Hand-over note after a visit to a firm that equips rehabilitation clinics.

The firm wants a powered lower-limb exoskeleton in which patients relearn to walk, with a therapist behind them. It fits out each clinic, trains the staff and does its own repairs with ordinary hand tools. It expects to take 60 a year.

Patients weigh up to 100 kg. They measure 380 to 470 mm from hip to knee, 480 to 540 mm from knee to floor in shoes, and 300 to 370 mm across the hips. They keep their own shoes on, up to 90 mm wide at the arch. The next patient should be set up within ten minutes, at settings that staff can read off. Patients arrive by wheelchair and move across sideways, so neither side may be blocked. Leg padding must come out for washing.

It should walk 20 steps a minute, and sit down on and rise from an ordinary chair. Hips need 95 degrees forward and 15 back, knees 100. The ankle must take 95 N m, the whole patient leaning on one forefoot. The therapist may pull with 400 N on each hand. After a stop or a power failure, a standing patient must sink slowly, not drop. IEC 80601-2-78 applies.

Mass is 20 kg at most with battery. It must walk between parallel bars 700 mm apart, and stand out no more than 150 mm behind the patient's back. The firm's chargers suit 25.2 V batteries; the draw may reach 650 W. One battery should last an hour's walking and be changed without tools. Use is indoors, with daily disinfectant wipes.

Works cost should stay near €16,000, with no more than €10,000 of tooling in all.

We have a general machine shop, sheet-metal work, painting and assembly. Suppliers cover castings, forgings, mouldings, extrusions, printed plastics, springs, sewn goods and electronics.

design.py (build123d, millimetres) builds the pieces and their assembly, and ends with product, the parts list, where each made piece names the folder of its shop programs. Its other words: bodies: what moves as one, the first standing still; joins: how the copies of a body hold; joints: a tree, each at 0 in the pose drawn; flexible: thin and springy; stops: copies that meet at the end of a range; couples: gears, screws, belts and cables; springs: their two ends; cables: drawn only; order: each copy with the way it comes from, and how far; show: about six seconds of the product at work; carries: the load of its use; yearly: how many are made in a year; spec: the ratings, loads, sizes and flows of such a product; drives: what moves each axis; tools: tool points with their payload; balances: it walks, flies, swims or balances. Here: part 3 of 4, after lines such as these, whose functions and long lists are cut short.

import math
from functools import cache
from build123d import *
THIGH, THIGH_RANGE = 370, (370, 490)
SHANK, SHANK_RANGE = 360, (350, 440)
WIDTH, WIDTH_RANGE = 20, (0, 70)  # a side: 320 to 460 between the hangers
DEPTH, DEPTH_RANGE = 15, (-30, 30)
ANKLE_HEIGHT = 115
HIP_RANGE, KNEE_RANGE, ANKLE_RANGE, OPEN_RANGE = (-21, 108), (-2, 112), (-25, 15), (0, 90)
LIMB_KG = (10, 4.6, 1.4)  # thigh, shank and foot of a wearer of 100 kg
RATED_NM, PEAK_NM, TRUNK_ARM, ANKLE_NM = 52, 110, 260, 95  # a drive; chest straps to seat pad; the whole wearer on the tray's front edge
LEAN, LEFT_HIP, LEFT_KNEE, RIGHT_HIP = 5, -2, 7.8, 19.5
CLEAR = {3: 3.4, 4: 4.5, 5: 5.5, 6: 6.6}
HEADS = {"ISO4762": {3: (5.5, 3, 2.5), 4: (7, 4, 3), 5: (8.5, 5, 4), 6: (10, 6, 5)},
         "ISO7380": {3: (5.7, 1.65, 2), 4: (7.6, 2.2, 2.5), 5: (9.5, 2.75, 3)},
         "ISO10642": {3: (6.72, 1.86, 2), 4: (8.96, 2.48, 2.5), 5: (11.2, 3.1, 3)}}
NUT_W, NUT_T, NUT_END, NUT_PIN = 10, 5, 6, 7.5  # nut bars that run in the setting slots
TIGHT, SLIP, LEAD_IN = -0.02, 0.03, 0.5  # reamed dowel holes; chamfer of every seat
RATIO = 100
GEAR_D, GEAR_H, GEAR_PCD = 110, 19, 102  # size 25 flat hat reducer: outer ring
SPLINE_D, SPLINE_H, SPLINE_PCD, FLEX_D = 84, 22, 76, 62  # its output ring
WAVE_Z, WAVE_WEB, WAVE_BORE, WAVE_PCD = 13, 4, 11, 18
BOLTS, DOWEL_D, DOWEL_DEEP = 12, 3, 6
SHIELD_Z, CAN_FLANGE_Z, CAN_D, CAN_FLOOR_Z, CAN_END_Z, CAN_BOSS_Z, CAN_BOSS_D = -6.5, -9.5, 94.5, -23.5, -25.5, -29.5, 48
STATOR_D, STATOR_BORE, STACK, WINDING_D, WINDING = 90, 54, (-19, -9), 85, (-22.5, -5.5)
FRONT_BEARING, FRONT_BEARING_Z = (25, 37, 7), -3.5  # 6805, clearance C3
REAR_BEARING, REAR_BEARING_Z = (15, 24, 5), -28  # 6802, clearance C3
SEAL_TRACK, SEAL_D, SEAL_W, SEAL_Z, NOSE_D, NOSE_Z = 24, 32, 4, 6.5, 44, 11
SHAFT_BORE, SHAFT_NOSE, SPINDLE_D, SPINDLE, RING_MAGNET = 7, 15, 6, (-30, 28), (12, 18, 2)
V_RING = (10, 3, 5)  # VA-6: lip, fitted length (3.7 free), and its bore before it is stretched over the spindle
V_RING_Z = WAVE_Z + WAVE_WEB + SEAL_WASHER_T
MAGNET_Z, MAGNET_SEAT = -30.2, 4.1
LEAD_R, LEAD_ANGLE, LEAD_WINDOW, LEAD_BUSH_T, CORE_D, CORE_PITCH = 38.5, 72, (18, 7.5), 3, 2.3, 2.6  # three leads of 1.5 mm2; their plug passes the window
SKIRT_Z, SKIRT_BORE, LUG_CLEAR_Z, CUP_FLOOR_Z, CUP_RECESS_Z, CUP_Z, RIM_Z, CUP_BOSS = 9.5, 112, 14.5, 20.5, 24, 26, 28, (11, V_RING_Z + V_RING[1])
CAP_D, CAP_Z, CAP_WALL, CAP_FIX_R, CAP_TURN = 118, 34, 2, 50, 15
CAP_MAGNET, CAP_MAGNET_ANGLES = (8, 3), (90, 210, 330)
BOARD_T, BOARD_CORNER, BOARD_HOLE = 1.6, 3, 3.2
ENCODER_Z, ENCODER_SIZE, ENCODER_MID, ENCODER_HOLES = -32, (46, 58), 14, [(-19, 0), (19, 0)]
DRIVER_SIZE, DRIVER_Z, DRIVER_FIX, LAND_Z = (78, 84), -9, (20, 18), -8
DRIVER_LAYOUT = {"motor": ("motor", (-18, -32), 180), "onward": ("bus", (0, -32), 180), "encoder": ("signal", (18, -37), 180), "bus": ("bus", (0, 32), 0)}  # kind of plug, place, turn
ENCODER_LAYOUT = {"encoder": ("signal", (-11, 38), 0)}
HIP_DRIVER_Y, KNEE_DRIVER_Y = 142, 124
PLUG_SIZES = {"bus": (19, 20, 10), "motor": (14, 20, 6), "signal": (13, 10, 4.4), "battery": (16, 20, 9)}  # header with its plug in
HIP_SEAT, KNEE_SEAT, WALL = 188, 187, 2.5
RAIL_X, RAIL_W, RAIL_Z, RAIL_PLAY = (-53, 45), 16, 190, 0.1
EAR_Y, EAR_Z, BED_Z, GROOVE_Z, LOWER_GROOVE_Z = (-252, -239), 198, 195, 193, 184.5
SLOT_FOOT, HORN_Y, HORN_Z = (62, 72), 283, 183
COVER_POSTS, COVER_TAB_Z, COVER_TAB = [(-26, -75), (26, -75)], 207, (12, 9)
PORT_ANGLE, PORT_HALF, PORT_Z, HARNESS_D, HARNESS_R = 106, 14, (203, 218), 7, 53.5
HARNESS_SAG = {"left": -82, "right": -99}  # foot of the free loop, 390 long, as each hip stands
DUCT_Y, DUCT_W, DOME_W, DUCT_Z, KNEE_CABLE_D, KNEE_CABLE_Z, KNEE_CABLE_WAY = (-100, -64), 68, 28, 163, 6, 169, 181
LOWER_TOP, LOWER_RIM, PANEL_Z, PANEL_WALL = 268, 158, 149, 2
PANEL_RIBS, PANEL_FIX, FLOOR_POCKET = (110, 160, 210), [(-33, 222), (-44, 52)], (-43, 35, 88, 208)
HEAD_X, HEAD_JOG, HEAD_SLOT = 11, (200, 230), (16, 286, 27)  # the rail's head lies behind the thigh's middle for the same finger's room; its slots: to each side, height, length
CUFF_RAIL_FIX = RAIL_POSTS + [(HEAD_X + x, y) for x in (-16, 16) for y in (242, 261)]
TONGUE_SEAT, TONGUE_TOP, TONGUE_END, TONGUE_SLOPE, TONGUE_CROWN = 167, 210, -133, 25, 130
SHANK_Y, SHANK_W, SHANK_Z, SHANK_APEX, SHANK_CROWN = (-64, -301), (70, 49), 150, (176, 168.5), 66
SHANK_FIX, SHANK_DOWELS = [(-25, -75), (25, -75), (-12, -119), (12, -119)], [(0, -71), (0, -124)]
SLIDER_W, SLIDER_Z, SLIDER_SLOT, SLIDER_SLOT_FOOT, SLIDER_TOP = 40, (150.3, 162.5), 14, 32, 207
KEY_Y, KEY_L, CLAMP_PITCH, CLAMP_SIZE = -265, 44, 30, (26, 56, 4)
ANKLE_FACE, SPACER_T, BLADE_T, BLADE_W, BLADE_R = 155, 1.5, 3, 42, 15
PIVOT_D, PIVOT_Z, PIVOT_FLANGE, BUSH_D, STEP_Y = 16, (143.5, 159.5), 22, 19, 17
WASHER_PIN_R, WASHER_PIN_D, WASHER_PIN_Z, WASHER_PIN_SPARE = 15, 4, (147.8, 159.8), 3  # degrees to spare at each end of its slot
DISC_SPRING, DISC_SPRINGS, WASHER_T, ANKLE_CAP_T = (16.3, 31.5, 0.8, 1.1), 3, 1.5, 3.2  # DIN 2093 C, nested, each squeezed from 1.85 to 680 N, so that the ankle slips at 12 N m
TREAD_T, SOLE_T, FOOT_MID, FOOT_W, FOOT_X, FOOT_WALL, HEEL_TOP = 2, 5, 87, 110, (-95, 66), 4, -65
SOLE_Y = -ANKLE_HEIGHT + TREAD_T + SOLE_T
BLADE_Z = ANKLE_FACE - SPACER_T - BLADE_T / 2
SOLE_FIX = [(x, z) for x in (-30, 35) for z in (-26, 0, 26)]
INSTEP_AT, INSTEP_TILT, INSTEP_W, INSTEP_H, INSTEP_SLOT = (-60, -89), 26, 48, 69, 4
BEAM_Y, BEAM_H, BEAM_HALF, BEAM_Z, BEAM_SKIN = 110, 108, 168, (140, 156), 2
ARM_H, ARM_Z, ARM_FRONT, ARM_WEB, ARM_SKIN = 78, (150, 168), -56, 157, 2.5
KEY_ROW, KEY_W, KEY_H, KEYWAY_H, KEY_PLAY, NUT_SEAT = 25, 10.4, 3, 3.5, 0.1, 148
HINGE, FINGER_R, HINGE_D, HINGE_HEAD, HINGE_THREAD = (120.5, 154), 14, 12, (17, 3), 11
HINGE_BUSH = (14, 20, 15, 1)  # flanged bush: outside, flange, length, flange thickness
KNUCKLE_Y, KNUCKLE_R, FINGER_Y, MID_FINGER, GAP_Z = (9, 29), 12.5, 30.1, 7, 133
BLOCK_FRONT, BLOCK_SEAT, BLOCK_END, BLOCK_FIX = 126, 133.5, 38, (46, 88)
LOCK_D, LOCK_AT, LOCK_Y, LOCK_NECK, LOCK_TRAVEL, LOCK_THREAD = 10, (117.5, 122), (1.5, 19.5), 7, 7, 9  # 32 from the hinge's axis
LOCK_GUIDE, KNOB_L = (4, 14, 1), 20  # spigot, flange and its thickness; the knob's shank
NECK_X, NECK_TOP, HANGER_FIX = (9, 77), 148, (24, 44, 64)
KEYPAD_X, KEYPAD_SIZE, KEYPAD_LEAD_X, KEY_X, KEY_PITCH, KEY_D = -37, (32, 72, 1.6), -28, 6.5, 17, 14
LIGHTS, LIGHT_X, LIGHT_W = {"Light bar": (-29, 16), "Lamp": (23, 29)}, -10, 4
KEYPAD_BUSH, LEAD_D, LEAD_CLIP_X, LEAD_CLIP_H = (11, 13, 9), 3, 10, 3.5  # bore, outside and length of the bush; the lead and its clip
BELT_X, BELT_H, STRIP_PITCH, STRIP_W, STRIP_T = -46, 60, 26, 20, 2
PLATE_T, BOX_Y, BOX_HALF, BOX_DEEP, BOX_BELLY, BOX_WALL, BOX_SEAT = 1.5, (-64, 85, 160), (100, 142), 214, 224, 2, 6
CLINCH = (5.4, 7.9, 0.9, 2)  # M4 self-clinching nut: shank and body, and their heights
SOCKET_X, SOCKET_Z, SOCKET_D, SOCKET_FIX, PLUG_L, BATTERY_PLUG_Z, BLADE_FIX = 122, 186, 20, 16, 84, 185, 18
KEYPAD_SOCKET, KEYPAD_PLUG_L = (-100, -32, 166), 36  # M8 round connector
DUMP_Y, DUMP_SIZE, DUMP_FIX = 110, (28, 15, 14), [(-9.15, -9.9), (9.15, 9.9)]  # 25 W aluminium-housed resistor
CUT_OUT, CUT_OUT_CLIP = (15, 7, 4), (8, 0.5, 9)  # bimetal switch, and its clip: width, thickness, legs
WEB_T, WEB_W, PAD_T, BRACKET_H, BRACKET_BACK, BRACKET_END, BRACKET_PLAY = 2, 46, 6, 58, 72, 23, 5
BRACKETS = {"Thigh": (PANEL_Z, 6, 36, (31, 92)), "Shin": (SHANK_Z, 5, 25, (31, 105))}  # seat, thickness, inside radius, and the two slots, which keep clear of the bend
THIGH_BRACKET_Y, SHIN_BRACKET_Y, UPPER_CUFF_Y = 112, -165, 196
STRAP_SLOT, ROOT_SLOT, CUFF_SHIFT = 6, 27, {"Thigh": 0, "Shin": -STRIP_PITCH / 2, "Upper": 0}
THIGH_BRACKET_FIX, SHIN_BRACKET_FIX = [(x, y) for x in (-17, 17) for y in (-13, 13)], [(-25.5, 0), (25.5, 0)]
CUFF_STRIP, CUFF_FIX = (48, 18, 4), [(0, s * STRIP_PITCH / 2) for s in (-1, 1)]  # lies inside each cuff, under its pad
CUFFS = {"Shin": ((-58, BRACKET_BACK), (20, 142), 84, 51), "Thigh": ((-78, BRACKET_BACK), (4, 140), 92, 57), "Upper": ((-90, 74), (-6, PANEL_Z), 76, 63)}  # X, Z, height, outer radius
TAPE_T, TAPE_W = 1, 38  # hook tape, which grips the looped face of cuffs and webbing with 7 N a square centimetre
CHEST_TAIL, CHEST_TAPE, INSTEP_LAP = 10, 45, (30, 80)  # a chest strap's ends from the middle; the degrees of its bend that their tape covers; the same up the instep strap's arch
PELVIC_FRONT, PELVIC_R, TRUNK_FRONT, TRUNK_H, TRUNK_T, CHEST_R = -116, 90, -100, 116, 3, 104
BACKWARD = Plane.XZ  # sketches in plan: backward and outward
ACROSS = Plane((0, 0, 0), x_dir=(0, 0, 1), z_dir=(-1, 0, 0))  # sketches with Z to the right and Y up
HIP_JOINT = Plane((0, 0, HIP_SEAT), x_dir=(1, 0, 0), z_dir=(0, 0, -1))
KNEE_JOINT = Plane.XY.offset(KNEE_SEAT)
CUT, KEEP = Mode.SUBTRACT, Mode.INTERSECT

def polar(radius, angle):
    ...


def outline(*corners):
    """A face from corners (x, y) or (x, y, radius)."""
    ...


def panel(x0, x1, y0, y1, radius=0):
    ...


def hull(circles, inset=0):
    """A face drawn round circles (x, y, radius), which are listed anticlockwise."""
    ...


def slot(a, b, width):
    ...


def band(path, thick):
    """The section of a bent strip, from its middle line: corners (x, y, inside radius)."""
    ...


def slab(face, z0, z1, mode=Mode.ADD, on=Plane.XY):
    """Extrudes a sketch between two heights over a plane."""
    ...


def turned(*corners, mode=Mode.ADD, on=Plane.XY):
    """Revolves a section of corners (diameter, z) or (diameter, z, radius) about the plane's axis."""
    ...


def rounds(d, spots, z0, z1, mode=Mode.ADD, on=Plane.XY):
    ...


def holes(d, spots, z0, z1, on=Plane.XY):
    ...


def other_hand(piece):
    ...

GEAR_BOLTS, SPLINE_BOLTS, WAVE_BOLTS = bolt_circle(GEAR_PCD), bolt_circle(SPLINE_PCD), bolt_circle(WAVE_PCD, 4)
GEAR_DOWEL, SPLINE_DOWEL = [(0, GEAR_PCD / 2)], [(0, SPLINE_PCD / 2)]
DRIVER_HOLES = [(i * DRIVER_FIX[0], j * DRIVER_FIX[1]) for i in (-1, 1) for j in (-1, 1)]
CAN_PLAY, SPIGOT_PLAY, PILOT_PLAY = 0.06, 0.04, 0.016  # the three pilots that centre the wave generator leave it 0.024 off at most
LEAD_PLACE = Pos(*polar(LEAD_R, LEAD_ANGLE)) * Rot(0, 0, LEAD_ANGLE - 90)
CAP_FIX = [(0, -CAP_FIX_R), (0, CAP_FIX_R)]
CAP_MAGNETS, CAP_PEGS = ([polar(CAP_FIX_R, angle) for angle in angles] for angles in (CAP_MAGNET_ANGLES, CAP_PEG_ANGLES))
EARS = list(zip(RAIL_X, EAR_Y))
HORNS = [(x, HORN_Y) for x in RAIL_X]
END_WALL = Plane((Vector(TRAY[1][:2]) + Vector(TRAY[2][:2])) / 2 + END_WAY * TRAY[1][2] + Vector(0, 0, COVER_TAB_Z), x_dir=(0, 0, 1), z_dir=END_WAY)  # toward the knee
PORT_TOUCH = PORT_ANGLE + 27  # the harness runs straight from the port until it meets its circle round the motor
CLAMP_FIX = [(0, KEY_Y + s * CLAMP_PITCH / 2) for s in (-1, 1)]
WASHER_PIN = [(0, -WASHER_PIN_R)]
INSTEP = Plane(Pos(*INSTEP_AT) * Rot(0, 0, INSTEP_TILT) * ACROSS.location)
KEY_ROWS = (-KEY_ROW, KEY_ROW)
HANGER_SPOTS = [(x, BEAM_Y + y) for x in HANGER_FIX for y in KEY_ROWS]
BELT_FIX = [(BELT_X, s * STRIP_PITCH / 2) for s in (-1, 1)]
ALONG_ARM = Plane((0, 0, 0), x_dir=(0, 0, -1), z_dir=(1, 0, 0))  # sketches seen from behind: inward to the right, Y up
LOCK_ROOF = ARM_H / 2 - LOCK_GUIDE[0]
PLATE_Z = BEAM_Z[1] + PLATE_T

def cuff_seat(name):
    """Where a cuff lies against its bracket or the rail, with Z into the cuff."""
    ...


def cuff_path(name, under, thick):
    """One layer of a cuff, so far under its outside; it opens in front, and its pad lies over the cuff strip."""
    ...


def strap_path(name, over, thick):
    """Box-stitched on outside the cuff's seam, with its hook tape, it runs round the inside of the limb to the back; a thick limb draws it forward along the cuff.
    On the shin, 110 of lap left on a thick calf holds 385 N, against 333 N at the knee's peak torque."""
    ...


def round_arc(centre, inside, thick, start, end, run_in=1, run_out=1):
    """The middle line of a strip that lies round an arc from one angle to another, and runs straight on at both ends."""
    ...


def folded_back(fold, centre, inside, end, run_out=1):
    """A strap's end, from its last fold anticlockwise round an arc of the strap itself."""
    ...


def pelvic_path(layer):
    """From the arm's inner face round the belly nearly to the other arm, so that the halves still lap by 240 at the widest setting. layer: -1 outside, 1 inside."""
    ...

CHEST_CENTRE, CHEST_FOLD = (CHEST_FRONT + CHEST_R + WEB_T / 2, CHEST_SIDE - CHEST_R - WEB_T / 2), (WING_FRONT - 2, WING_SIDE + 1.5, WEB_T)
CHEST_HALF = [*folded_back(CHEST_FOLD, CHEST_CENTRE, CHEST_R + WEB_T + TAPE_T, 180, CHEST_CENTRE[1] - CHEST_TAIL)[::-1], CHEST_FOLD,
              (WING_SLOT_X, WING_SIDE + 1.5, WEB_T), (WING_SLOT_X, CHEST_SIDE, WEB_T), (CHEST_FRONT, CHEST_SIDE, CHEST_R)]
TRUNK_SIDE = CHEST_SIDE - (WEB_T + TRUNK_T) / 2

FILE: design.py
INSTEP_IN, INSTEP_OUT, INSTEP_R = FOOT_W / 2 - FOOT_WALL - WEB_T / 2 - 0.3, FOOT_W / 2 + WEB_T / 2 + 0.3, 47
INSTEP_CENTRE, INSTEP_FOLD = (INSTEP_IN - INSTEP_R - WEB_T / 2, INSTEP_H - INSTEP_R - WEB_T / 2), (INSTEP_OUT, 13, 6)
# It lies on the shoe between the tray's wings; each end goes out through a slot and folds back up the arch
INSTEP_HALF = [*folded_back(INSTEP_FOLD, INSTEP_CENTRE, INSTEP_R + WEB_T + TAPE_T, INSTEP_LAP[1])[::-1], INSTEP_FOLD, (INSTEP_OUT, 0, WEB_T), (INSTEP_IN, 0, WEB_T), (INSTEP_IN, INSTEP_H, INSTEP_R)]
TAPES = {  # middle line and width
    **{f"{n} tape": (strap_path(n, 0, TAPE_T), WEB_W + 4) for n in CUFFS},
    "Chest tape": (round_arc(CHEST_CENTRE, CHEST_R + WEB_T, TAPE_T, 180 - CHEST_TAPE, 180, run_out=CHEST_CENTRE[1] - CHEST_TAIL), TAPE_W),
    "Instep tape": (round_arc(INSTEP_CENTRE, INSTEP_R + WEB_T, TAPE_T, *INSTEP_LAP), TAPE_W),
}
STRIPS = {  # middle line, thickness, width
    **{name: (path, TAPE_T, width) for name, (path, width) in TAPES.items()},
    **{f"{n} cuff": (cuff_path(n, 0, WEB_T), WEB_T, CUFFS[n][2]) for n in CUFFS},
    **{f"{n} pad": (cuff_path(n, WEB_T, PAD_T), PAD_T, CUFFS[n][2] - 4) for n in CUFFS},
    **{f"{n} strap": (strap_path(n, TAPE_T, WEB_T), WEB_T, WEB_W + 4) for n in CUFFS},
    "Left belt": (pelvic_path(-1), WEB_T, BELT_H),
    "Right belt": (pelvic_path(1), WEB_T, BELT_H),
    "Trunk belt": ([(60, TRUNK_SIDE), (TRUNK_FRONT, TRUNK_SIDE, CHEST_R - TRUNK_T), (TRUNK_FRONT, -TRUNK_SIDE, CHEST_R - TRUNK_T), (60, -TRUNK_SIDE)], TRUNK_T, TRUNK_H),
    "Chest strap": (CHEST_HALF + [(x, -z, *r) for x, z, *r in CHEST_HALF[::-1]], WEB_T, WEB_W),
    "Instep strap": (INSTEP_HALF + [(-x, z, *r) for x, z, *r in INSTEP_HALF[::-1]], WEB_T, INSTEP_W),
}


@cache
def make_strip(name):
    """Cuffs, belts and straps: one width of fabric or webbing along its middle line."""
    path, thick, width = STRIPS[name]
    with BuildPart() as part:
        slab(band(path, thick), -width / 2, width / 2, on=BACKWARD)
        if name in ("Left belt", "Right belt"):
            holes(CLEAR[5], BELT_FIX, 130, 160)
        if name.endswith("cuff"):  # punched for either leg
            limb = name.split()[0]
            holes(CLEAR[4], sorted({(x, y + s * CUFF_SHIFT[limb]) for x, y in CUFF_FIX for s in (-1, 1)}), -1, WEB_T + 1, cuff_seat(limb))
    return part.part


@cache
def make_right(make_left):
    """The right leg's piece is the mirror image of the left's."""
    return other_hand(make_left())


# ---- Bought parts, to their catalogue sizes
@cache
def make_screw(name):
    standard, size = name.split(" M")
    m, length = map(int, size.split("x"))
    d, k, key = HEADS[standard][m]
    head = {"ISO4762": [(m, 0), (d, 0), (d, 0.9 * k), (0.9 * d, k), (0, k)], "ISO7380": [(m, 0), (d, 0), (d, 0.15 * k), (0.9 * d, 0.45 * k), (0.55 * d, k), (0, k)], "ISO10642": [(m, -k), (d, 0), (0, 0)]}[standard]
    top = head[-1][1]
    with BuildPart() as part:
        turned((0, -length), (0.78 * m, -length), (m, 0.11 * m - length), *head)
        with BuildSketch(Plane.XY.offset(top)):
            RegularPolygon(key / 2, 6, major_radius=False)
        extrude(amount=-0.55 * k, mode=CUT)
    return part.part


@cache
def make_ring(bore, outside, z0, z1):
    with BuildPart() as part:
        turned((bore, z0), (outside, z0), (outside, z1), (bore, z1))
    return part.part


@cache
def make_dowel(d, length):
    with BuildPart() as part:
        turned((0, 0), (d - 0.6, 0), (d, 0.3), (d, length - 0.3), (d - 0.6, length), (0, length))
    return part.part


def make_race(bearing, inner):
    bore, outside, width = bearing
    split = bore + 0.32 * (outside - bore)
    return make_ring(bore, split, 0, width) if inner else make_ring(split + 0.1, outside, 0, width)


@cache
def make_flexspline():
    """The reducer's hat-shaped flexspline with the outer ring of its crossed roller bearing."""
    with BuildPart() as part:
        turned((FLEX_D - 1, 0), (GEAR_D - 1, 0), (GEAR_D - PILOT_PLAY, 0.5), (GEAR_D - PILOT_PLAY, GEAR_H), (SPLINE_D + 0.2, GEAR_H), (SPLINE_D + 0.2, 2), (FLEX_D + 0.6, 2), (FLEX_D + 0.6, GEAR_H + 1), (FLEX_D - 1, GEAR_H + 1))
        holes(4, GEAR_BOLTS, 0, 10)
        holes(DOWEL_D + SLIP, GEAR_DOWEL, 0, DOWEL_DEEP)
    return part.part


@cache
def make_circular_spline():
    with BuildPart() as part:
        turned((FLEX_D + 0.8, 3), (SPLINE_D - 0.03, 3), (SPLINE_D - 0.03, SPLINE_H - 0.3), (SPLINE_D - 0.6, SPLINE_H), (FLEX_D + 0.8, SPLINE_H))
        holes(4, SPLINE_BOLTS, SPLINE_H, SPLINE_H - 9)
        holes(DOWEL_D + SLIP, SPLINE_DOWEL, SPLINE_H, SPLINE_H - DOWEL_DEEP)
    return part.part


@cache
def make_wave_generator():
    with BuildPart() as part:
        turned((WAVE_BORE, WAVE_Z), (FLEX_D - 1.2, WAVE_Z), (FLEX_D - 1.2, GEAR_H + 1), (44, GEAR_H + 1), (44, WAVE_Z + WAVE_WEB), (WAVE_BORE, WAVE_Z + WAVE_WEB))
        holes(CLEAR[3], WAVE_BOLTS, WAVE_Z, WAVE_Z + WAVE_WEB)
    return part.part


@cache
def make_stator():
    d = STATOR_D - 0.05
    with BuildPart() as part:
        turned((STATOR_BORE + 3, WINDING[0], 1.4), (WINDING_D, WINDING[0], 1), (WINDING_D, STACK[0]), (d, STACK[0]), (d, STACK[1]), (WINDING_D, STACK[1]), (WINDING_D, WINDING[1], 1),
               (STATOR_BORE + 3, WINDING[1], 1.4), (STATOR_BORE + 3, STACK[1]), (STATOR_BORE, STACK[1]), (STATOR_BORE, STACK[0]), (STATOR_BORE + 3, STACK[0]))
    return part.part


@cache
def make_lip_seal():
    shaft = SEAL_TRACK
    with BuildPart() as part:
        turned((shaft + 2, 0), (SEAL_D, 0), (SEAL_D, SEAL_W), (SEAL_D - 2.4, SEAL_W), (SEAL_D - 2.4, 1.2), (shaft + 3.6, 1.2), (shaft + 2.4, SEAL_W - 0.5), (shaft - 0.3, SEAL_W - 1))
    return part.part

@cache
def make_v_ring():
    lip, long, bore = V_RING
    with BuildPart() as part:
        turned((bore, long), (lip, long), (lip, 1.2), (SPINDLE_D + 1.8, 1.1), (lip, 0.3), (lip, -0.2), (lip - 0.8, -0.2), (bore, 1))
    return part.part


def make_tie(d):
    return make_ring(d, d + 2, 0, 2.5)  # pulled tight round a cable as its strain relief; without its head


@cache
def make_lead_clip():
    with BuildPart() as part:
        slab(panel(-6, 6, -6, 6, 1), 0, 1.5)
        slab(outline((0, -3), (LEAD_CLIP_H + 3, -3, 2.5), (LEAD_CLIP_H + 3, 3, 2.5), (0, 3)), -3, 3, on=ACROSS)
        holes(LEAD_D, [(LEAD_CLIP_H, 0)], -3, 3, ACROSS)
    return part.part


@cache
def make_block(w, h, thick):
    with BuildPart() as part:
        with BuildSketch():
            RectangleRounded(w, h, 1)
        extrude(amount=thick)
    return part.part


@cache
def make_plug(kind):
    """A right-angle board header with its keyed, latching plug; the lead leaves along +Y."""
    w, length, h = PLUG_SIZES[kind]
    with BuildPart() as part:
        slab(panel(-w / 2, w / 2, -length / 2, 0.1 * length), 0, h)
        slab(outline((0.6 - w / 2, 0.4), (w / 2 - 0.6, 0.4), (w / 2 - 0.6, h - 1.6), (w / 2 - 1.8, h - 0.4), (0.6 - w / 2, h - 0.4)), -length / 2, 0, on=BACKWARD)
    return part.part


@cache
def make_hinge_bush():
    outside, flange, length, thick = HINGE_BUSH
    with BuildPart() as part:
        turned((HINGE_D + 0.04, thick), (flange, thick), (flange, 0), (outside, 0), (outside, thick - length), (HINGE_D + 0.04, thick - length))
    return part.part


@cache
def make_disc_spring():
    bore, outside, thick, high = DISC_SPRING
    with BuildPart() as part:
        turned((bore, high + 0.15), (outside, thick), (outside, 0), (bore, high + 0.15 - thick))
    return part.part


KEY_SPOTS = [(KEY_X, (k - 1.5) * KEY_PITCH) for k in range(4)]


@cache
def make_keypad():
    with BuildPart() as part:
        with BuildSketch():
            RectangleRounded(*KEYPAD_SIZE[:2], 3)
        extrude(amount=KEYPAD_SIZE[2] - 0.2)
        holes(KEY_D + 0.4, KEY_SPOTS, 0.6, KEYPAD_SIZE[2])
        for ends in LIGHTS.values():
            slab(slot(*[(LIGHT_X, y) for y in ends], LIGHT_W), 0.6, KEYPAD_SIZE[2], CUT)
    return part.part


@cache
def make_key():
    with BuildPart() as part:
        turned((0, 0.6), (KEY_D, 0.6), (KEY_D, 1.45), (KEY_D - 4, 1.45), (KEY_D - 5, 1.2), (0, 1.3))
    return part.part


@cache
def make_light(name):
    with BuildPart() as part:
        slab(slot(*[(LIGHT_X, y) for y in LIGHTS[name]], LIGHT_W - 0.2), 0.6, 1.4)
    return part.part


@cache
def make_leg_socket():
    """Round six-pole panel socket with a two-hole flange."""
    with BuildPart() as part:
        slab(hull([(0, -SOCKET_FIX, 4.5), (0, 0, 13)]), 0, 2)
        slab(hull([(0, SOCKET_FIX, 4.5), (0, 0, 13)]), 0, 2)
        rounds(SOCKET_D, [(0, 0)], -14, 14)
        holes(CLEAR[3], [(0, s * SOCKET_FIX) for s in (-1, 1)], 0, 2)
    return part.part


@cache
def make_leg_plug():
    with BuildPart() as part:
        turned((0, 14), (SOCKET_D, 14), (SOCKET_D, 6), (26, 6), (26, 17), (22, 17), (22, 20), (27, 21), (27, PLUG_L - 12, 2), (12, PLUG_L - 12), (11, PLUG_L), (0, PLUG_L))
    return part.part


@cache
def make_blade_plug():
    """On the robot; its blades are dead once the battery is lifted off."""
    with BuildPart() as part:
        slab(slot((-BLADE_FIX, 0), (BLADE_FIX, 0), 12), 0, 2)
        slab(panel(-10, 10, -5, 5, 1), -10, 3)
        slab(panel(-8, 8, -3, 3, 1), 3, 13)
        holes(CLEAR[3], [(s * BLADE_FIX, 0) for s in (-1, 1)], 0, 2)
    return part.part


@cache
def make_blade_socket():
    """In the battery, with its live contacts sunk."""
    with BuildPart() as part:
        slab(hull([(0, -BLADE_FIX, 4.5), (0, 0, 12)]), 0, 2)
        slab(hull([(0, BLADE_FIX, 4.5), (0, 0, 12)]), 0, 2)
        slab(panel(-10, 10, -7, 7, 1), -11, 0)
        slab(panel(-8.1, 8.1, -3.1, 3.1, 1), -9, 2, CUT)
        holes(CLEAR[3], [(0, s * BLADE_FIX) for s in (-1, 1)], 0, 2)
    return part.part


@cache
def make_stop_button():
    with BuildPart() as part:
        turned((0, -26), (14, -26), (14, -13), (16, -13), (16, 0), (20, 0), (20, 4), (14, 4), (14, 10), (29, 10), (29, 17, 4), (0, 19))
    return part.part


@cache
def make_panel_nut(d, flats, thick):
    with BuildPart() as part:
        with BuildSketch():
            RegularPolygon(flats / 2, 6, major_radius=False)
            Circle(d / 2, mode=CUT)
        extrude(amount=thick)
    return part.part


@cache
def make_rocker():
    with BuildPart() as part:
        slab(panel(-9.5, 9.5, -6.35, 6.35), -11, 0)
        slab(panel(-10.5, 10.5, -7.5, 7.5, 1), 0, 2)
        slab(outline((-8.3, 2), (8.3, 2), (8.3, 5), (0, 3.1), (-8.3, 3)), -5, 5, on=BACKWARD)
        for x in (-3.5, 3.5):
            slab(panel(x - 0.4, x + 0.4, -2.4, 2.4), -17, -11)
    return part.part


@cache
def make_keypad_socket():
    with BuildPart() as part:
        turned((0, -9), (8, -9), (8, 0), (11, 0), (11, 2), (8, 2), (8, 9), (0, 9))
    return part.part


@cache
def make_keypad_plug():
    """Slim enough to pass the pelvis arm's bush."""
    with BuildPart() as part:
        turned((0, 9), (8, 9), (8, 3), (10, 3), (10, 12), (9, 12), (9, KEYPAD_PLUG_L - 10), (5, KEYPAD_PLUG_L), (0, KEYPAD_PLUG_L))
    return part.part


@cache
def make_brake_resistor():
    long, wide, high = DUMP_SIZE
    with BuildPart() as part:
        slab(panel(0, high, -wide / 2, wide / 2, 1.5), -long / 2, long / 2, on=ACROSS)
        for x, y in DUMP_FIX:
            slab(panel(x - 4.5, x + 4.5, *sorted((0, y + math.copysign(3.6, y))), 1), 0, 2)
        rounds(2.5, [(high / 2, 0)], -long / 2 - 10, long / 2 + 10, on=ACROSS)
        holes(CLEAR[3], DUMP_FIX, 0, 2)
        holes(6.2, DUMP_FIX, 2, high)
    return part.part


@cache
def make_cut_out():
    """Bimetal switch in a spring clip that straddles the brake resistor."""
    (long, wide, high), (clip, thick, legs), half = CUT_OUT, CUT_OUT_CLIP, DUMP_SIZE[1] / 2
    with BuildPart() as part:
        slab(panel(-legs, thick, -half - thick, half + thick), -clip / 2, clip / 2, on=ACROSS)
        slab(panel(-legs - 1, 0, -half, half), -clip / 2, clip / 2, CUT, ACROSS)
        slab(panel(-long / 2, long / 2, -wide / 2, wide / 2, 1), 0, high)
    return part.part


@cache
def make_clinch_nut():
    shank, body, under, over = CLINCH
    with BuildPart() as part:
        turned((4, -under), (shank, -under), (shank, 0), (body, 0), (body, over), (4, over))
    return part.part


@cache
def make_thumb_screw(length, head=16):
    with BuildPart() as part:
        turned((0, -length), (3.2, -length), (4, 0.4 - length), (4, 0), (8, 0), (8, 6), (head, 6), (head, 9.5), (0, 9.5))
    return part.part


def drop(thigh_angle, shank_angle):
    return polar(THIGH, thigh_angle)[0] + polar(SHANK, shank_angle)[0]


LEG_DROP = drop(LEFT_HIP - LEAN, LEFT_HIP - LEAN - LEFT_KNEE)
RIGHT_KNEE = RIGHT_HIP - LEAN - math.degrees(math.acos((LEG_DROP - polar(THIGH, RIGHT_HIP - LEAN)[0]) / SHANK))
PELVIS = Pos(0, 0, LEG_DROP + ANKLE_HEIGHT - polar(DEPTH, LEAN)[1]) * Rot(0, -LEAN, 0)
REAR, SIDE = PELVIS * Plane.YZ.location, PELVIS * Plane.XZ.location
FLIP = Rot(0, 180, 0)
COPIES, BODIES, JOINS, JOINTS, STOPS, COUPLES, DRIVES, TOOLS, SPRINGS, CABLES, ORDER = {}, {"waist": []}, [], [], [], [], [], [], [], [], []


def point(frame, *xyz):
    return (frame * Pos(*xyz)).position


def heading(frame, *xyz):
    return (point(frame, *xyz) - frame.position).normalized()


def facing(at, way):
    """A place whose Z axis points the given way."""
    return Plane(at, x_dir=(1, 0, 0) if not way[0] else (0, 0, 1), z_dir=way).location


def group(name):
    """A sub-assembly that is built on the bench."""
    ORDER.append({"group": name, "steps": []})
    return ORDER[-1]["steps"]


def step(steps, names, way, travel):
    steps.append({"put": names, "from": way, "travel": travel} if steps else {"put": names})


def copies(piece, body, *places):
    first = len(COPIES.setdefault(piece, []))
    COPIES[piece] += places
    names = [f"{piece}-{first + k + 1}" for k in range(len(places))]
    BODIES.setdefault(body, []).extend(names)
    return names


def put(steps, piece, body, *places, way=(0, 0, 1), travel=60, join=None):
    """Places copies of a piece, which come in along an axis of their own."""
    names = copies(piece, body, *places)
    step(steps, names, heading(places[0], *way), travel)
    JOINS.extend([name, *join] for name in names if join)
    return names[0]


def screw(steps, size, body, frame, spots, z, way=1, join=None):
    """Screws at spots of a frame, with their heads toward +Z or -Z."""
    return put(steps, size, body, *[frame * Pos(x, y, z) * Rot(0 if way > 0 else 180, 0, 0) for x, y in spots], travel=30, join=join)


def inserts(steps, body, piece, *places):
    put(steps, "Insert", body, *places, join=(piece, "press"))  # knurled and melted in with a hot tip


def cable(d, *points, finish="black rubber"):
    CABLES.append({"d": d, "finish": finish, "through": [[body, point(frame, *at), heading(frame, *way)] for body, frame, at, way in points]})


def plugs(steps, body, frame, board_name, layout):
    """Solders headers to a board; gives the mouth of each plug and the way that its lead leaves."""
    mouths = {}
    for name, (kind, at, turn) in layout.items():
        place = frame * Pos(*at, BOARD_T) * Rot(0, 0, turn)
        put(steps, f"{kind.capitalize()} plug", body, place, join=(board_name, "solder"))  # only the header is soldered; its plug pulls out
        mouths[name] = [(body, place, (0, PLUG_SIZES[kind][1] / 2, PLUG_SIZES[kind][2] / 2), (0, way, 0)) for way in (1, -1)]
    return mouths


OUT, IN = 0, 1


def bearing(steps, name, fixed, turning, place, way):
    outer, inner = copies(f"{name} bearing outer", fixed, place) + copies(f"{name} bearing inner", turning, place)
    step(steps, [outer, inner], heading(place, 0, 0, way), 40)
    return outer, inner


def motor_kit(name, joint, thigh, rotor):
    """One motor, built and run on the bench. Both bearings are pressed on by their inner rings; the housing is lowered on a mandrel through the hollow shaft, which keeps the stator off the magnets."""
    up = heading(joint, 0, 0, 1)
    steps = group(f"{name} shaft")
    shaft = put(steps, "Rotor shaft", rotor, joint)
    magnets = put(steps, "Rotor", rotor, joint, join=(shaft, "glue"))
    located, front = bearing(steps, "Front", thigh, rotor, joint * Pos(0, 0, FRONT_BEARING_Z), 1)
    _, rear = bearing(steps, "Rear", thigh, rotor, joint * Pos(0, 0, REAR_BEARING_Z), -1)  # its outer ring floats on the wave spring
    steps = group(f"{name} housing")
    housing = put(steps, "Motor housing", thigh, joint)
    put(steps, "Wave spring", thigh, joint * Pos(0, 0, REAR_BEARING_Z - 0.5))
    stator = put(steps, "Stator", thigh, joint, join=(housing, "glue"))
    put(steps, "Lead bush", thigh, joint * LEAD_PLACE * Pos(0, 0, CAN_FLOOR_Z - LEAD_BUSH_T), way=(0, 0, -1), join=(housing, "glue"))
    steps = group(f"{name} motor")
    shield = put(steps, "End shield", thigh, joint)
    step(steps, [f"@{name} shaft"], -up, 60)
    put(steps, "Lip seal", thigh, joint * Pos(0, 0, SEAL_Z), join=(shield, "press"))
    step(steps, [f"@{name} housing"], -up, 60)
    # The ring has the motor's 14 poles, which cancel on the axis: the joint's sensor there sees only the spindle's diametric magnet
    put(steps, "Ring magnet", rotor, joint * Pos(0, 0, MAGNET_Z), way=(0, 0, -1), join=(shaft, "glue"))
    JOINS.extend([[located, shield, "glue"], [front, shaft, "press"], [rear, shaft, "press"]])
    return shaft, stator, magnets


def drive(name, frame_piece, frame_at, joint, cup_piece, cup_at, output, thigh, limb, driver_y, ratio):
    """Builds one drive on its thigh frame, up to the output cup. The screws of the reducer are set with thread locker."""
    rotor, up = f"{name} rotor", heading(joint, 0, 0, 1)
    shaft, stator, magnets = motor_kit(name, joint, thigh, rotor)
    encoder_at, driver_at = joint * Pos(0, 0, ENCODER_Z - BOARD_T), joint * Pos(0, driver_y, DRIVER_Z) * FLIP
    steps = group(f"{name} encoder")
    encoder = plugs(steps, thigh, encoder_at, put(steps, "Encoder board", thigh, encoder_at), ENCODER_LAYOUT)
    steps = group(f"{name} driver")
    driver = plugs(steps, thigh, driver_at, put(steps, "Driver board", thigh, driver_at), DRIVER_LAYOUT)
    steps = group(f"{name} output")
    cup = put(steps, cup_piece, limb, cup_at)
    spindle = put(steps, "Encoder spindle", limb, output, way=(0, 0, -1), join=(cup, "press"))
    put(steps, "V-ring", limb, output * Pos(0, 0, V_RING_Z), way=(0, 0, -1), join=(spindle, "press"))
    put(steps, "Output magnet", limb, output * Pos(0, 0, MAGNET_Z), way=(0, 0, -1), join=(spindle, "glue"))

    # Both dowels slide to the bottom of their holes and are set with retaining compound, so that no press force goes through the crossed roller bearing
    steps = group(f"{name} reducer")
    flex, spline, wave = copies("Flexspline", thigh, joint) + copies("Circular spline", limb, output) + copies("Wave generator", rotor, joint)
    step(steps, [flex, spline, wave], up, 60)
    put(steps, "Dowel 3x16", thigh, joint * Pos(*GEAR_DOWEL[0], DOWEL_DEEP) * FLIP, join=(flex, "glue"))
    put(steps, "Dowel 3x10", limb, output * Pos(*SPLINE_DOWEL[0], SPLINE_H - DOWEL_DEEP), join=(spline, "glue"))

    steps = group(name)
    frame = put(steps, frame_piece, thigh, frame_at)
    step(steps, [f"@{name} reducer"], up, 60)
    step(steps, [f"@{name} motor"], -up, 80)  # the flanges of the grease chamber get a film of sealant, which is not listed
    screw(steps, "Cap screw M4x16", thigh, joint, GEAR_BOLTS, CAN_FLANGE_Z, -1, (flex, "glue"))
    put(steps, "Seal washer", rotor, joint * Pos(0, 0, WAVE_Z + WAVE_WEB))
    screw(steps, "Cap screw M3x10", rotor, joint, WAVE_BOLTS, V_RING_Z, join=(shaft, "glue"))
    put(steps, "Board spacer", thigh, *[joint * Pos(*at, ENCODER_Z) for at in ENCODER_HOLES], way=(0, 0, -1))
    step(steps, [f"@{name} encoder"], -up, 60)
    screw(steps, "Button screw M3x10", thigh, joint, ENCODER_HOLES, ENCODER_Z - BOARD_T, -1)
    put(steps, "Thermal pad", thigh, joint * Pos(0, driver_y, LAND_Z) * FLIP, join=(frame, "glue"))
    step(steps, [f"@{name} driver"], -up, 60)
    screw(steps, "Cap screw M3x6", thigh, driver_at, DRIVER_HOLES, BOARD_T)
    step(steps, [f"@{name} output"], up, 90)
    screw(steps, "Cap screw M4x10", limb, output, SPLINE_BOLTS, CUP_Z, join=(spline, "glue"))

    _, plug_at, (_, mouth, height), inward = driver["motor"][IN]
    for x in (-CORE_PITCH, 0, CORE_PITCH):
        cable(CORE_D, (thigh, joint * LEAD_PLACE, (x, 0, WINDING[0]), (0, 0, -1)), (thigh, joint * LEAD_PLACE, (x, 0, CAN_END_Z), (0, 0, -1)), (thigh, joint * LEAD_PLACE, (x, 16, CAN_END_Z - 5), (0, 0.8, 0.6)),
              (thigh, joint, (16.5 + x, 72, -17), (0, 0.9, 0.4)), (thigh, plug_at, (x, mouth, height), inward), finish="red rubber")
    cable(3, encoder["encoder"][OUT], driver["encoder"][IN], finish="grey rubber")
    COUPLES.append({"follows": rotor, "drive": name, "ratio": ratio, "between": [wave, spline if ratio > 0 else flex], "unit": True})
    DRIVES.append({"joint": name, "by": [stator, magnets], "rated": RATED_NM, "peak": PEAK_NM, "speed": 200, "brake": False})
    return steps, frame, cup, driver


def joint_of(name, kind, on, moves, at, axis, limits=None, setting=0, **more):
    JOINTS.append({"name": name, "type": kind, "on": on, "moves": moves, "at": at, "axis": axis, **({"range": [round(v - setting, 2) for v in limits]} if limits else {}), **more})


class Side:
    """Carries the left side's places over to the right."""

    def __init__(self, name):
        self.name, self.right = name, name == "right"

    def __call__(self, place, across="x"):
        """across: the piece's own axis that is square to its plane of symmetry."""
        if not self.right:
            return place
        x, z = (self.way(place, *axis) * (-1 if across == name else 1) for name, axis in (("x", (1, 0, 0)), ("z", (0, 0, 1))))
        return Plane(self.point(place, 0, 0, 0), x_dir=x, z_dir=z).location

    def point(self, frame, *xyz):
        p = point(frame, *xyz)
        return Vector(p.X, -p.Y if self.right else p.Y, p.Z)

    def way(self, frame, *xyz):
        return (self.point(frame, *xyz) - self.point(frame, 0, 0, 0)).normalized()

    def via(self, body, frame, at, way):
        hand = -1 if self.right else 1
        return body, self(frame), (hand * at[0], *at[1:]), (hand * way[0], *way[1:])

    def screw(self, steps, size, body, frame, spots, z, way=1, join=None):
        return screw(steps, size, body, self(frame), [(-x if self.right else x, y) for x, y in spots], z, way, join)

    def handed(self, piece):
        return f"{self.name.capitalize()} {piece}"


def cuff(side, steps, name, body, frame, size):
    """A cuff with its strap, sewn flat. Its pad peels out for washing, and bares the two screws that hold the cuff itself."""
    strip_at, frame = side(frame * cuff_seat(name).location * Pos(0, 0, WEB_T)), side(frame * Pos(0, CUFF_SHIFT[name], 0), "y")
    shell, lining, tape, strap = (copies(f"{name} {layer}", body, frame) for layer in ("cuff", "pad", "tape", "strap"))
    steps.append({"put": shell, "in_place": "wound"})  # cuff, tape and strap come as one, and lie open until the screws are in
    put(steps, "Cuff strip", body, strip_at, travel=10)
    screw(steps, size, body, strip_at, CUFF_FIX, CUFF_STRIP[2])
    steps.extend({"put": names, "in_place": "wound"} for names in (lining, tape, strap))
    JOINS.extend([lining + shell + ["glue"], tape + shell + ["sew"], strap + tape + ["sew"]])  # the pad clings by self-adhesive hook and loop


def hook_tapes(steps, name, body, strap, *places):
    """Sewn on the two ends of a strap before it is threaded."""
    for place in places:
        steps.append({"put": (tape := copies(name, body, place)), "in_place": "threaded"})
        JOINS.append(tape + strap + ["sew"])


def slide_nuts(name, body, places):
    """Presses a dowel into each nut; gives their groups and the first dowel."""
    dowels = []
    for k, place in enumerate(places, 1):
        steps = group(f"{name} nut {k}")
        dowels.append(put(steps, "Dowel 3x14", body, place * Pos(0, NUT_PIN, 0), join=(put(steps, "Slide nut", body, place), "press")))
    return [f"@{name} nut {k + 1}" for k in range(len(places))], dowels[0]

def leg(side, hip_angle, knee_angle):
    n = side.name
    block, lock, arm, hanger, upper, lower, shank, slider, foot = (f"{n} {b}" for b in ("block", "lock pin", "arm", "hanger", "upper thigh", "lower thigh", "shank", "slider", "foot"))
    ankle_angle = LEAN - hip_angle + knee_angle
    arm_at = SIDE * Pos(0, BEAM_Y, WIDTH)
    hanger_at = SIDE * Pos(DEPTH, 0, WIDTH)
    upper_at = hanger_at * Rot(0, 0, -hip_angle)
    lower_at = upper_at * Pos(0, -THIGH, 0)
    shank_at = lower_at * Rot(0, 0, knee_angle)
    slider_at = shank_at * Pos(0, -SHANK, 0)
    foot_at = slider_at * Rot(0, 0, -ankle_angle)
    outward, inward, hip, knee = side.way(SIDE, 0, 0, 1), (0, 0, -1), HIP_JOINT.location, KNEE_JOINT.location

    # Upper thigh
    horn_nuts, horn_dowel = slide_nuts(f"{n} horn", lower, [side(lower_at * Pos(*at, GROOVE_Z + NUT_T) * Rot(180, 0, 0)) for at in HORNS])
    ear_nuts, _ = slide_nuts(f"{n} ear", upper, [side(upper_at * Pos(*at, LOWER_GROOVE_Z - NUT_T)) for at in EARS])
    steps = group(f"{n} cover")
    cover = put(steps, side.handed("thigh cover"), upper, side(upper_at))
    inserts(steps, upper, cover, *[side(upper_at * Pos(*at, HIP_SEAT + WALL) * FLIP) for at in COVER_POSTS])
    inserts(steps, upper, cover, side(upper_at * END_WALL.location * Pos(0, 0, -WALL)))
    steps, upper_frame, hanger_piece, hip_plugs = drive(f"{n} hip", side.handed("upper frame"), side(upper_at), side(upper_at * hip), side.handed("hanger"), side(hanger_at), side(hanger_at * hip),
                                                        upper, hanger, HIP_DRIVER_Y, -(RATIO + 1))
    cap_at = hanger_at * hip * Rot(0, 0, CAP_TURN)
    put(steps, "Hip cap", hanger, side(cap_at))
    side.screw(steps, "Flat screw M3x12", hanger, cap_at, CAP_FIX, CAP_Z)
    port_at = upper_at * Pos(0, 0, sum(PORT_Z) / 2)
    step(steps, copies("Cable port", upper, side(port_at, "z")), outward, 40)
    along = polar(1, PORT_TOUCH + 90)
    mouth, tie = (tuple(Vector(polar(HARNESS_R, PORT_TOUCH)) - Vector(along) * run)[:2] for run in (42, 8))
    steps.append({"put": copies("Harness tie", upper, side(port_at * Plane((*tie, 0), z_dir=(*along, 0)).location)), "in_place": "tied"})

    # Foot and slider
    tray_at = foot_at * Pos(0, 0, FOOT_MID)
    steps = group(f"{n} tray")
    tray = put(steps, "Foot tray", foot, side(tray_at, "z"))
    floor_at = tray_at * BACKWARD.location * Pos(0, 0, -SOLE_Y) * Rot(180, 0, 0)
    inserts(steps, foot, tray, *[side(floor_at * Pos(*at)) for at in SOLE_FIX])
    steps = group(f"{n} foot")
    plate = put(steps, side.handed("ankle plate"), foot, side(foot_at))
    put(steps, "Ankle bush", foot, side(foot_at * Pos(0, 0, BLADE_Z)), join=(plate, "press"))
    step(steps, [f"@{n} tray"], side.way(foot_at, 0, -1, 0), 60)
    side.screw(steps, "Flat screw M3x6", foot, floor_at, SOLE_FIX, BLADE_T)
    step(steps, tread := copies("Tread", foot, side(tray_at * BACKWARD.location * Pos(0, 0, SOLE_T - SOLE_Y), "y")), side.way(foot_at, 0, -1, 0), 30)
    instep_at = side(tray_at * INSTEP.location * Rot(-90, 0, 0))
    steps.append({"put": (instep := copies("Instep strap", foot, instep_at)), "in_place": "threaded"})
    hook_tapes(steps, "Instep tape", foot, instep, instep_at, instep_at * Rot(0, 0, 180))
    JOINS.extend([[tread[0], tray, "glue"], [instep[0], tray, "tie"]])
    steps = group(f"{n} ankle")
    slider_piece = put(steps, "Shank slider", slider, side(slider_at))
    locker = (put(steps, "Ankle pin", slider, side(slider_at), way=inward), "glue")  # thread locker on both screws of the pivot
    side.screw(steps, "Button screw M5x10", slider, slider_at, [(0, 0)], SLIDER_Z[1], join=locker)
    put(steps, "Dowel 4x12", slider, side(slider_at * Pos(*WASHER_PIN[0], WASHER_PIN_Z[0])), way=inward, join=(slider_piece, "press"))
    spacer = put(steps, "Ankle spacer", slider, side(slider_at * Pos(0, 0, ANKLE_FACE - SPACER_T)), way=inward)
    step(steps, [f"@{n} foot"], -outward, 40)
    z = BLADE_Z - BLADE_T / 2 - SPACER_T
    put(steps, "Ankle spacer", slider, side(slider_at * Pos(0, 0, z)), way=inward, travel=20)
    put(steps, "Pressure washer", slider, side(slider_at * Pos(0, 0, z - WASHER_T)), way=inward, travel=20)
    for k in range(DISC_SPRINGS):
        put(steps, "Disc spring", slider, side(slider_at * Pos(0, 0, z - WASHER_T - k * DISC_SPRING[2]) * FLIP), travel=20)
    put(steps, "Ankle cap", slider, side(slider_at), way=inward, travel=20)
    side.screw(steps, "Flat screw M5x10", slider, slider_at, [(0, 0)], PIVOT_Z[0] - ANKLE_CAP_T - 0.3, -1, locker)

    # Lower thigh and shank
    brackets = [("Thigh", lower, lower_at * Pos(0, THIGH_BRACKET_Y, 0), THIGH_BRACKET_FIX, "Button screw M4x12", "Flat screw M4x12"),
                ("Shin", shank, shank_at * Pos(0, SHIN_BRACKET_Y, 0), SHIN_BRACKET_FIX, "Button screw M5x12", "Flat screw M4x10")]
    steps = group(f"{n} knee cap")
    cap, magnets = put(steps, "Knee cap", shank, side(shank_at * knee)), [side(shank_at * knee * Pos(*at, CUP_Z)) for at in CAP_MAGNETS]
    in_cap = [put(steps, "Cap magnet", shank, at, way=inward, join=(cap, "glue")) for at in magnets]
    steps, lower_frame, output, knee_plugs = drive(f"{n} knee", side.handed("lower frame"), side(lower_at), side(lower_at * knee), "Knee output", side(shank_at), side(shank_at * knee),
                                                   lower, shank, KNEE_DRIVER_Y, RATIO + 1)
    for at, mate in zip(magnets, in_cap):
        JOINS.append([mate, put(steps, "Cap magnet", shank, at * Pos(0, 0, -CAP_MAGNET[1]), join=(output, "glue")), "magnet"])
    step(steps, [f"@{n} knee cap"], outward, 40)
    put(steps, "Dowel 5x14", shank, *[side(shank_at * Pos(*at, TONGUE_SEAT - 7)) for at in SHANK_DOWELS], way=inward, join=(output, "press"))
    body = put(steps, "Shank body", shank, side(shank_at), way=inward)
    side.screw(steps, "Cap screw M5x20", shank, shank_at, SHANK_FIX, SHANK_Z + 5.5, -1)
    step(steps, [f"@{n} hip"], outward, 90)
    for nuts, way in ((horn_nuts, outward), (ear_nuts, -outward)):  # both trays are still open, so that each nut is held while its screw goes in
        for nut in nuts:
            step(steps, [nut], way, 50)
    ear_screw = side.screw(steps, "Cap screw M5x20", upper, upper_at, EARS, EAR_Z)
    horn_screw = side.screw(steps, "Flat screw M5x16", lower, lower_at, HORNS, HORN_Z, -1)
    step(steps, [f"@{n} cover"], outward, 60)
    put(steps, "Flat screw M3x8", upper, side(upper_at * END_WALL.location), travel=30)
    put(steps, "Cable cover", upper, side(upper_at), way=inward)
    side.screw(steps, "Cap screw M3x10", upper, upper_at, COVER_POSTS, HIP_SEAT - WALL, -1)
    put(steps, side.handed("inner panel"), lower, side(lower_at), way=inward)
    side.screw(steps, "Flat screw M3x16", lower, lower_at, PANEL_FIX, PANEL_Z, -1)
    put(steps, side.handed("cuff rail"), lower, side(lower_at), way=inward)
    side.screw(steps, "Flat screw M5x16", lower, lower_at, CUFF_RAIL_FIX, PANEL_Z, -1)
    step(steps, [f"@{n} ankle"], -outward, 60)
    put(steps, "Slider clamp", shank, side(shank_at * Pos(0, KEY_Y, SLIDER_Z[0] - CLAMP_SIZE[2])), way=inward)
    side.screw(steps, "Button screw M5x16", shank, shank_at, CLAMP_FIX, SLIDER_Z[0] - CLAMP_SIZE[2], -1)
    for name, owner, frame, spots, size, cuff_screw in brackets:
        face, thick, *_ = BRACKETS[name]
        put(steps, f"{name} bracket", owner, side(frame, "y"), way=inward)
        side.screw(steps, size, owner, frame, spots, face - thick, -1)
        cuff(side, steps, name, owner, frame, cuff_screw)
    cuff(side, steps, "Upper", lower, lower_at * Pos(0, UPPER_CUFF_Y, 0), "Flat screw M4x12")

    # Width block and pelvis arm
    (hx, hz), upward, forward = HINGE, side.way(SIDE, 0, 1, 0), side.way(SIDE, -1, 0, 0)
    lock_at = side(arm_at * facing((LOCK_AT[0], 0, LOCK_AT[1]), (0, 1, 0)))
    steps = group(f"{n} lock")
    pin = put(steps, "Lock pin", lock, lock_at)
    spring = put(steps, "Lock spring", block, lock_at * Pos(0, 0, LOCK_Y[1]))
    guide = put(steps, "Lock guide", block, lock_at)
    knob = put(steps, "Lock knob", lock, lock_at * Pos(0, 0, ARM_H / 2 + LOCK_GUIDE[2]), join=(pin, "glue"))  # thread locker
    steps = group(f"{n} pelvis arm")
    block_piece = put(steps, "Width block", block, side(arm_at, "y"))
    for s in (-1, 1):
        put(steps, "Hinge bush", block, side(arm_at * facing((hx, s * KNUCKLE_Y[1], hz), (0, s, 0))), join=(block_piece, "press"))
    arm_piece = put(steps, "Pelvis arm", arm, side(arm_at, "y"))
    shaft = put(steps, "Hinge shaft", arm, side(arm_at * facing((hx, 0, hz), (0, 1, 0))), travel=90)
    put(steps, "Hinge washer", arm, side(arm_at * facing((hx, HINGE_HEAD[1] - ARM_H / 2, hz), (0, -1, 0))))
    put(steps, "Flat screw M4x12", arm, side(arm_at * facing((hx, -ARM_H / 2, hz), (0, -1, 0))), join=(shaft, "glue"))  # thread locker
    step(steps, [f"@{n} lock"], upward, 50)
    JOINS.append([guide, block_piece, "glue"])  # retaining compound
    if not side.right:
        put(steps, "Cable bush", arm, arm_at * Pos(KEYPAD_LEAD_X, 0, ARM_WEB), join=(arm_piece, "glue"))
        put(steps, "Lead clip", arm, arm_at * Pos(LEAD_CLIP_X, 0, ARM_Z[1] - ARM_SKIN) * FLIP, join=(arm_piece, "glue"))
        keypad_at = arm_at * Pos(KEYPAD_X, 0, ARM_Z[1] - KEYPAD_SIZE[2])
        keypad = copies("Keypad", arm, keypad_at) + copies("Key", arm, *[keypad_at * Pos(*at) for at in KEY_SPOTS]) + [copies(name, arm, keypad_at)[0] for name in LIGHTS]
        step(steps, keypad, outward, 30)
        JOINS.extend([keypad[0], other, "glue"] for other in [arm_piece, *keypad[1:]])

    def mount_arm(steps):
        """Before the back plate goes on, so that the nut bars are held while their screws go in."""
        step(steps, [f"@{n} pelvis arm"], forward, 60)
        put(steps, "Nut bar", block, *[side(arm_at * ALONG_ARM.location * Pos(-sum(BLOCK_FIX) / 2, y, NUT_SEAT)) for y in KEY_ROWS])
        spots = [(-z, y) for z in BLOCK_FIX for y in KEY_ROWS]
        width["holds_by"] = [side.screw(steps, "Cap screw M5x20", block, arm_at * ALONG_ARM.location, spots, BLOCK_SEAT, -1), "Rear beam-1"]

    def mount_leg(steps):
        step(steps, [f"@{n} knee"], outward, 200)
        put(steps, "Washer", hanger, *[side(hanger_at * Pos(*at, ARM_WEB) * FLIP) for at in HANGER_SPOTS], travel=20)
        depth_screw = side.screw(steps, "Cap screw M5x16", hanger, hanger_at, HANGER_SPOTS, ARM_WEB - 1, -1)
        depth["holds_by"] = [depth_screw, arm_piece]
        for name, limits, setting, pair in ((f"{n} width", WIDTH_RANGE, WIDTH, [block_piece, "Rear beam-1"]), (f"{n} depth", DEPTH_RANGE, DEPTH, [hanger_piece, arm_piece])):
            STOPS.extend({"joint": name, "at": v - setting, "between": pair} for v in limits)

    def belt(steps):
        steps.append({"put": copies(side.handed("belt"), arm, side(arm_at, "y")), "in_place": "wound"})  # laid round by hand; the two halves close by hook and loop
        strip = put(steps, "Clamp strip", arm, side(arm_at * Pos(BELT_X, 0, ARM_Z[0] - WEB_T - STRIP_T) * Rot(0, 0, 90)), way=inward, travel=8)
        side.screw(steps, "Button screw M5x12", arm, arm_at, BELT_FIX, ARM_Z[0] - WEB_T - STRIP_T, -1)
        put(steps, "Hip pad", arm, side(arm_at * Pos(BELT_X, 0, ARM_Z[0] - WEB_T - STRIP_T) * FLIP), travel=8, join=(strip, "glue"))

    # The settings are made with the leg raised, as when the robot sits on a chair; the ankle too is free only when the foot is off the floor
    # Hip and knee stop by their encoders, and OVERRUN further on at their lugs; in extension the knee's range ends at the lug itself, and its encoder stops it OVERRUN before
    # The foot leaves the floor toe up, and the ankle's friction keeps it so through the swing, against the 5 to 10 N m of a slack calf; the wearer's weight turns it
    across, seated = Vector(0, 1, 0), {f"{n} knee": round(90 - knee_angle, 1), f"{n} hip": round(90 - hip_angle, 1)}
    seated = dict(reversed(seated.items())) if side.right else seated
    joint_of(f"{n} width", "slide", "waist", block, side.point(arm_at, BEAM_Z[0], 0, sum(BLOCK_FIX) / 2), outward, WIDTH_RANGE, WIDTH)
    width = JOINTS[-1]
    joint_of(f"{n} lock", "slide", block, lock, point(lock_at, 0, 0, LOCK_Y[1]), upward, (0, LOCK_TRAVEL))
    joint_of(f"{n} opening", "hinge", block, arm, side.point(arm_at, hx, 0, hz), -upward if side.right else upward, OPEN_RANGE, holds_by=[pin, arm_piece],
             after={**seated, f"{n} lock": LOCK_TRAVEL})
    joint_of(f"{n} depth", "slide", arm, hanger, side.point(hanger_at, HANGER_FIX[1], BEAM_Y, ARM_Z[1]), -forward, DEPTH_RANGE, DEPTH, after=seated)
    depth = JOINTS[-1]
    joint_of(f"{n} hip", "hinge", hanger, upper, side.point(hanger_at, 0, 0, HIP_SEAT - 10), across, HIP_RANGE, hip_angle)
    joint_of(f"{n} hip rotor", "hinge", upper, f"{n} hip rotor", side.point(upper_at, 0, 0, HIP_SEAT + 10), across)
    joint_of(f"{n} thigh length", "slide", upper, lower, side.point(upper_at, sum(RAIL_X) / 2, EAR_Y[1] + 30, RAIL_Z), side.way(upper_at, 0, -1, 0), THIGH_RANGE, THIGH, holds_by=[ear_screw, lower_frame], after=seated)
    joint_of(f"{n} knee", "hinge", lower, shank, side.point(lower_at, 0, 0, KNEE_SEAT + 10), -across, KNEE_RANGE, knee_angle)
    joint_of(f"{n} knee rotor", "hinge", lower, f"{n} knee rotor", side.point(lower_at, 0, 0, KNEE_SEAT - 10), -across)
    joint_of(f"{n} shank length", "slide", shank, slider, side.point(shank_at, 0, KEY_Y, SLIDER_Z[1] - 6), side.way(shank_at, 0, -1, 0), SHANK_RANGE, SHANK, holds_by=[body, slider_piece], after=seated)
    joint_of(f"{n} ankle", "hinge", slider, foot, side.point(slider_at, 0, 0, BLADE_Z), across, ANKLE_RANGE, ankle_angle, holds_by=[spacer, plate], after=seated)
    for name, limits, setting, pair in ((f"{n} thigh length", THIGH_RANGE[:1], THIGH, [horn_screw, upper_frame]), (f"{n} thigh length", THIGH_RANGE[1:], THIGH, [horn_dowel, upper_frame]),
                                        (f"{n} shank length", SHANK_RANGE, SHANK, [slider_piece, body]), (f"{n} lock", [0], 0, [knob, guide]), (f"{n} lock", [LOCK_TRAVEL], 0, [pin, guide]),
                                        (f"{n} ankle", ANKLE_RANGE, ankle_angle, [plate, slider_piece]), (f"{n} opening", OPEN_RANGE, 0, [arm_piece, block_piece]),
                                        (f"{n} knee", KNEE_RANGE[:1], knee_angle, [output, lower_frame])):
        STOPS.extend({"joint": name, "at": round(v - setting, 2), "between": pair} for v in limits)
    for piece, at, kg in zip((lower_frame, body, plate), ((lower_at, 0, UPPER_CUFF_Y), (shank_at, 0, SHIN_BRACKET_Y), (foot_at, SOLE_FIX[0][0], SOLE_Y / 2)), LIMB_KG):
        TOOLS.append({"on": piece, "at": side.point(*at, FOOT_MID), "payload_kg": kg})
    SPRINGS.append({"copy": spring, "from": [lock, point(lock_at, 0, 0, LOCK_Y[1])], "to": [block, point(lock_at, 0, 0, LOCK_ROOF)]})

    # The harness hangs from its plug to the port in a loop that is long enough for the widest setting with the hip extended, and runs round the motor to the hip driver
    z = sum(PORT_Z) / 2
    lane = side.via(upper, upper_at, (-44, -186, z - 3), (0, -1, 0))
    cable(HARNESS_D, side.via("waist", SIDE, (SOCKET_Z, BOX_Y[1] - PLUG_L, SOCKET_X), (0, -1, 0)), side.via("waist", SIDE, (SOCKET_Z - 14, HARNESS_SAG[n], SOCKET_X + 38), (-0.3, 0, 1)),
          side.via("waist", SIDE, (SOCKET_Z - 34, 0, SOCKET_X + 88), (-0.5, 0.8, 0.2)), side.via(upper, upper_at, (16, 76, z + 3), (-1, 0, -0.1)),
          *[side.via(upper, upper_at, (*at, z), (*along, 0)) for at in (mouth, tie, polar(HARNESS_R, PORT_TOUCH))],
          side.via(upper, upper_at, (*polar(HARNESS_R, 158), z), (*polar(1, 248), 0)), side.via(upper, upper_at, (-HARNESS_R, 0, z), (0, -1, 0)), side.via(upper, upper_at, (-44, -110, z), (0, -1, 0)), lane,
          side.via(upper, upper_at, (-22, -209, z - 5), (1, 0, 0)), hip_plugs["bus"][IN])
    # The knee cable turns through the floor, and lies in a loop that pays out as the thigh is lengthened
    turn, loop_z = -HIP_DRIVER_Y + 45, LOWER_RIM + 4
    cable(KNEE_CABLE_D, hip_plugs["onward"][OUT], side.via(upper, upper_at, (0, turn + 17, KNEE_SEAT), (0, 0, -1)), side.via(upper, upper_at, (HEAD_X / 2, turn - 2, KNEE_CABLE_Z), (0.3, -1, 0)),
          side.via(lower, lower_at, (HEAD_X, LOWER_TOP - 20, KNEE_CABLE_Z), (0, -1, 0)), side.via(lower, lower_at, (0, 200, loop_z), (0, -1, 0)), side.via(lower, lower_at, (0, 125, loop_z), (0, -1, 0)),
          side.via(lower, lower_at, (-19, 106, loop_z), (-1, 0, 0)), side.via(lower, lower_at, (-38, 125, loop_z), (0, 1, 0)), side.via(lower, lower_at, (-38, 196, loop_z + 8), (0, 1, 0)),
          side.via(lower, lower_at, (-19, 215, loop_z + 10), (1, 0, 0)), side.via(lower, lower_at, (0, 196, loop_z + 10), (0, -1, 0)), knee_plugs["bus"][IN])
    return mount_arm, mount_leg, belt


LEFT, RIGHT = Side("left"), Side("right")
CUT_OUT_AT = REAR * Pos(0, DUMP_Y, PLATE_Z + DUMP_SIZE[2])
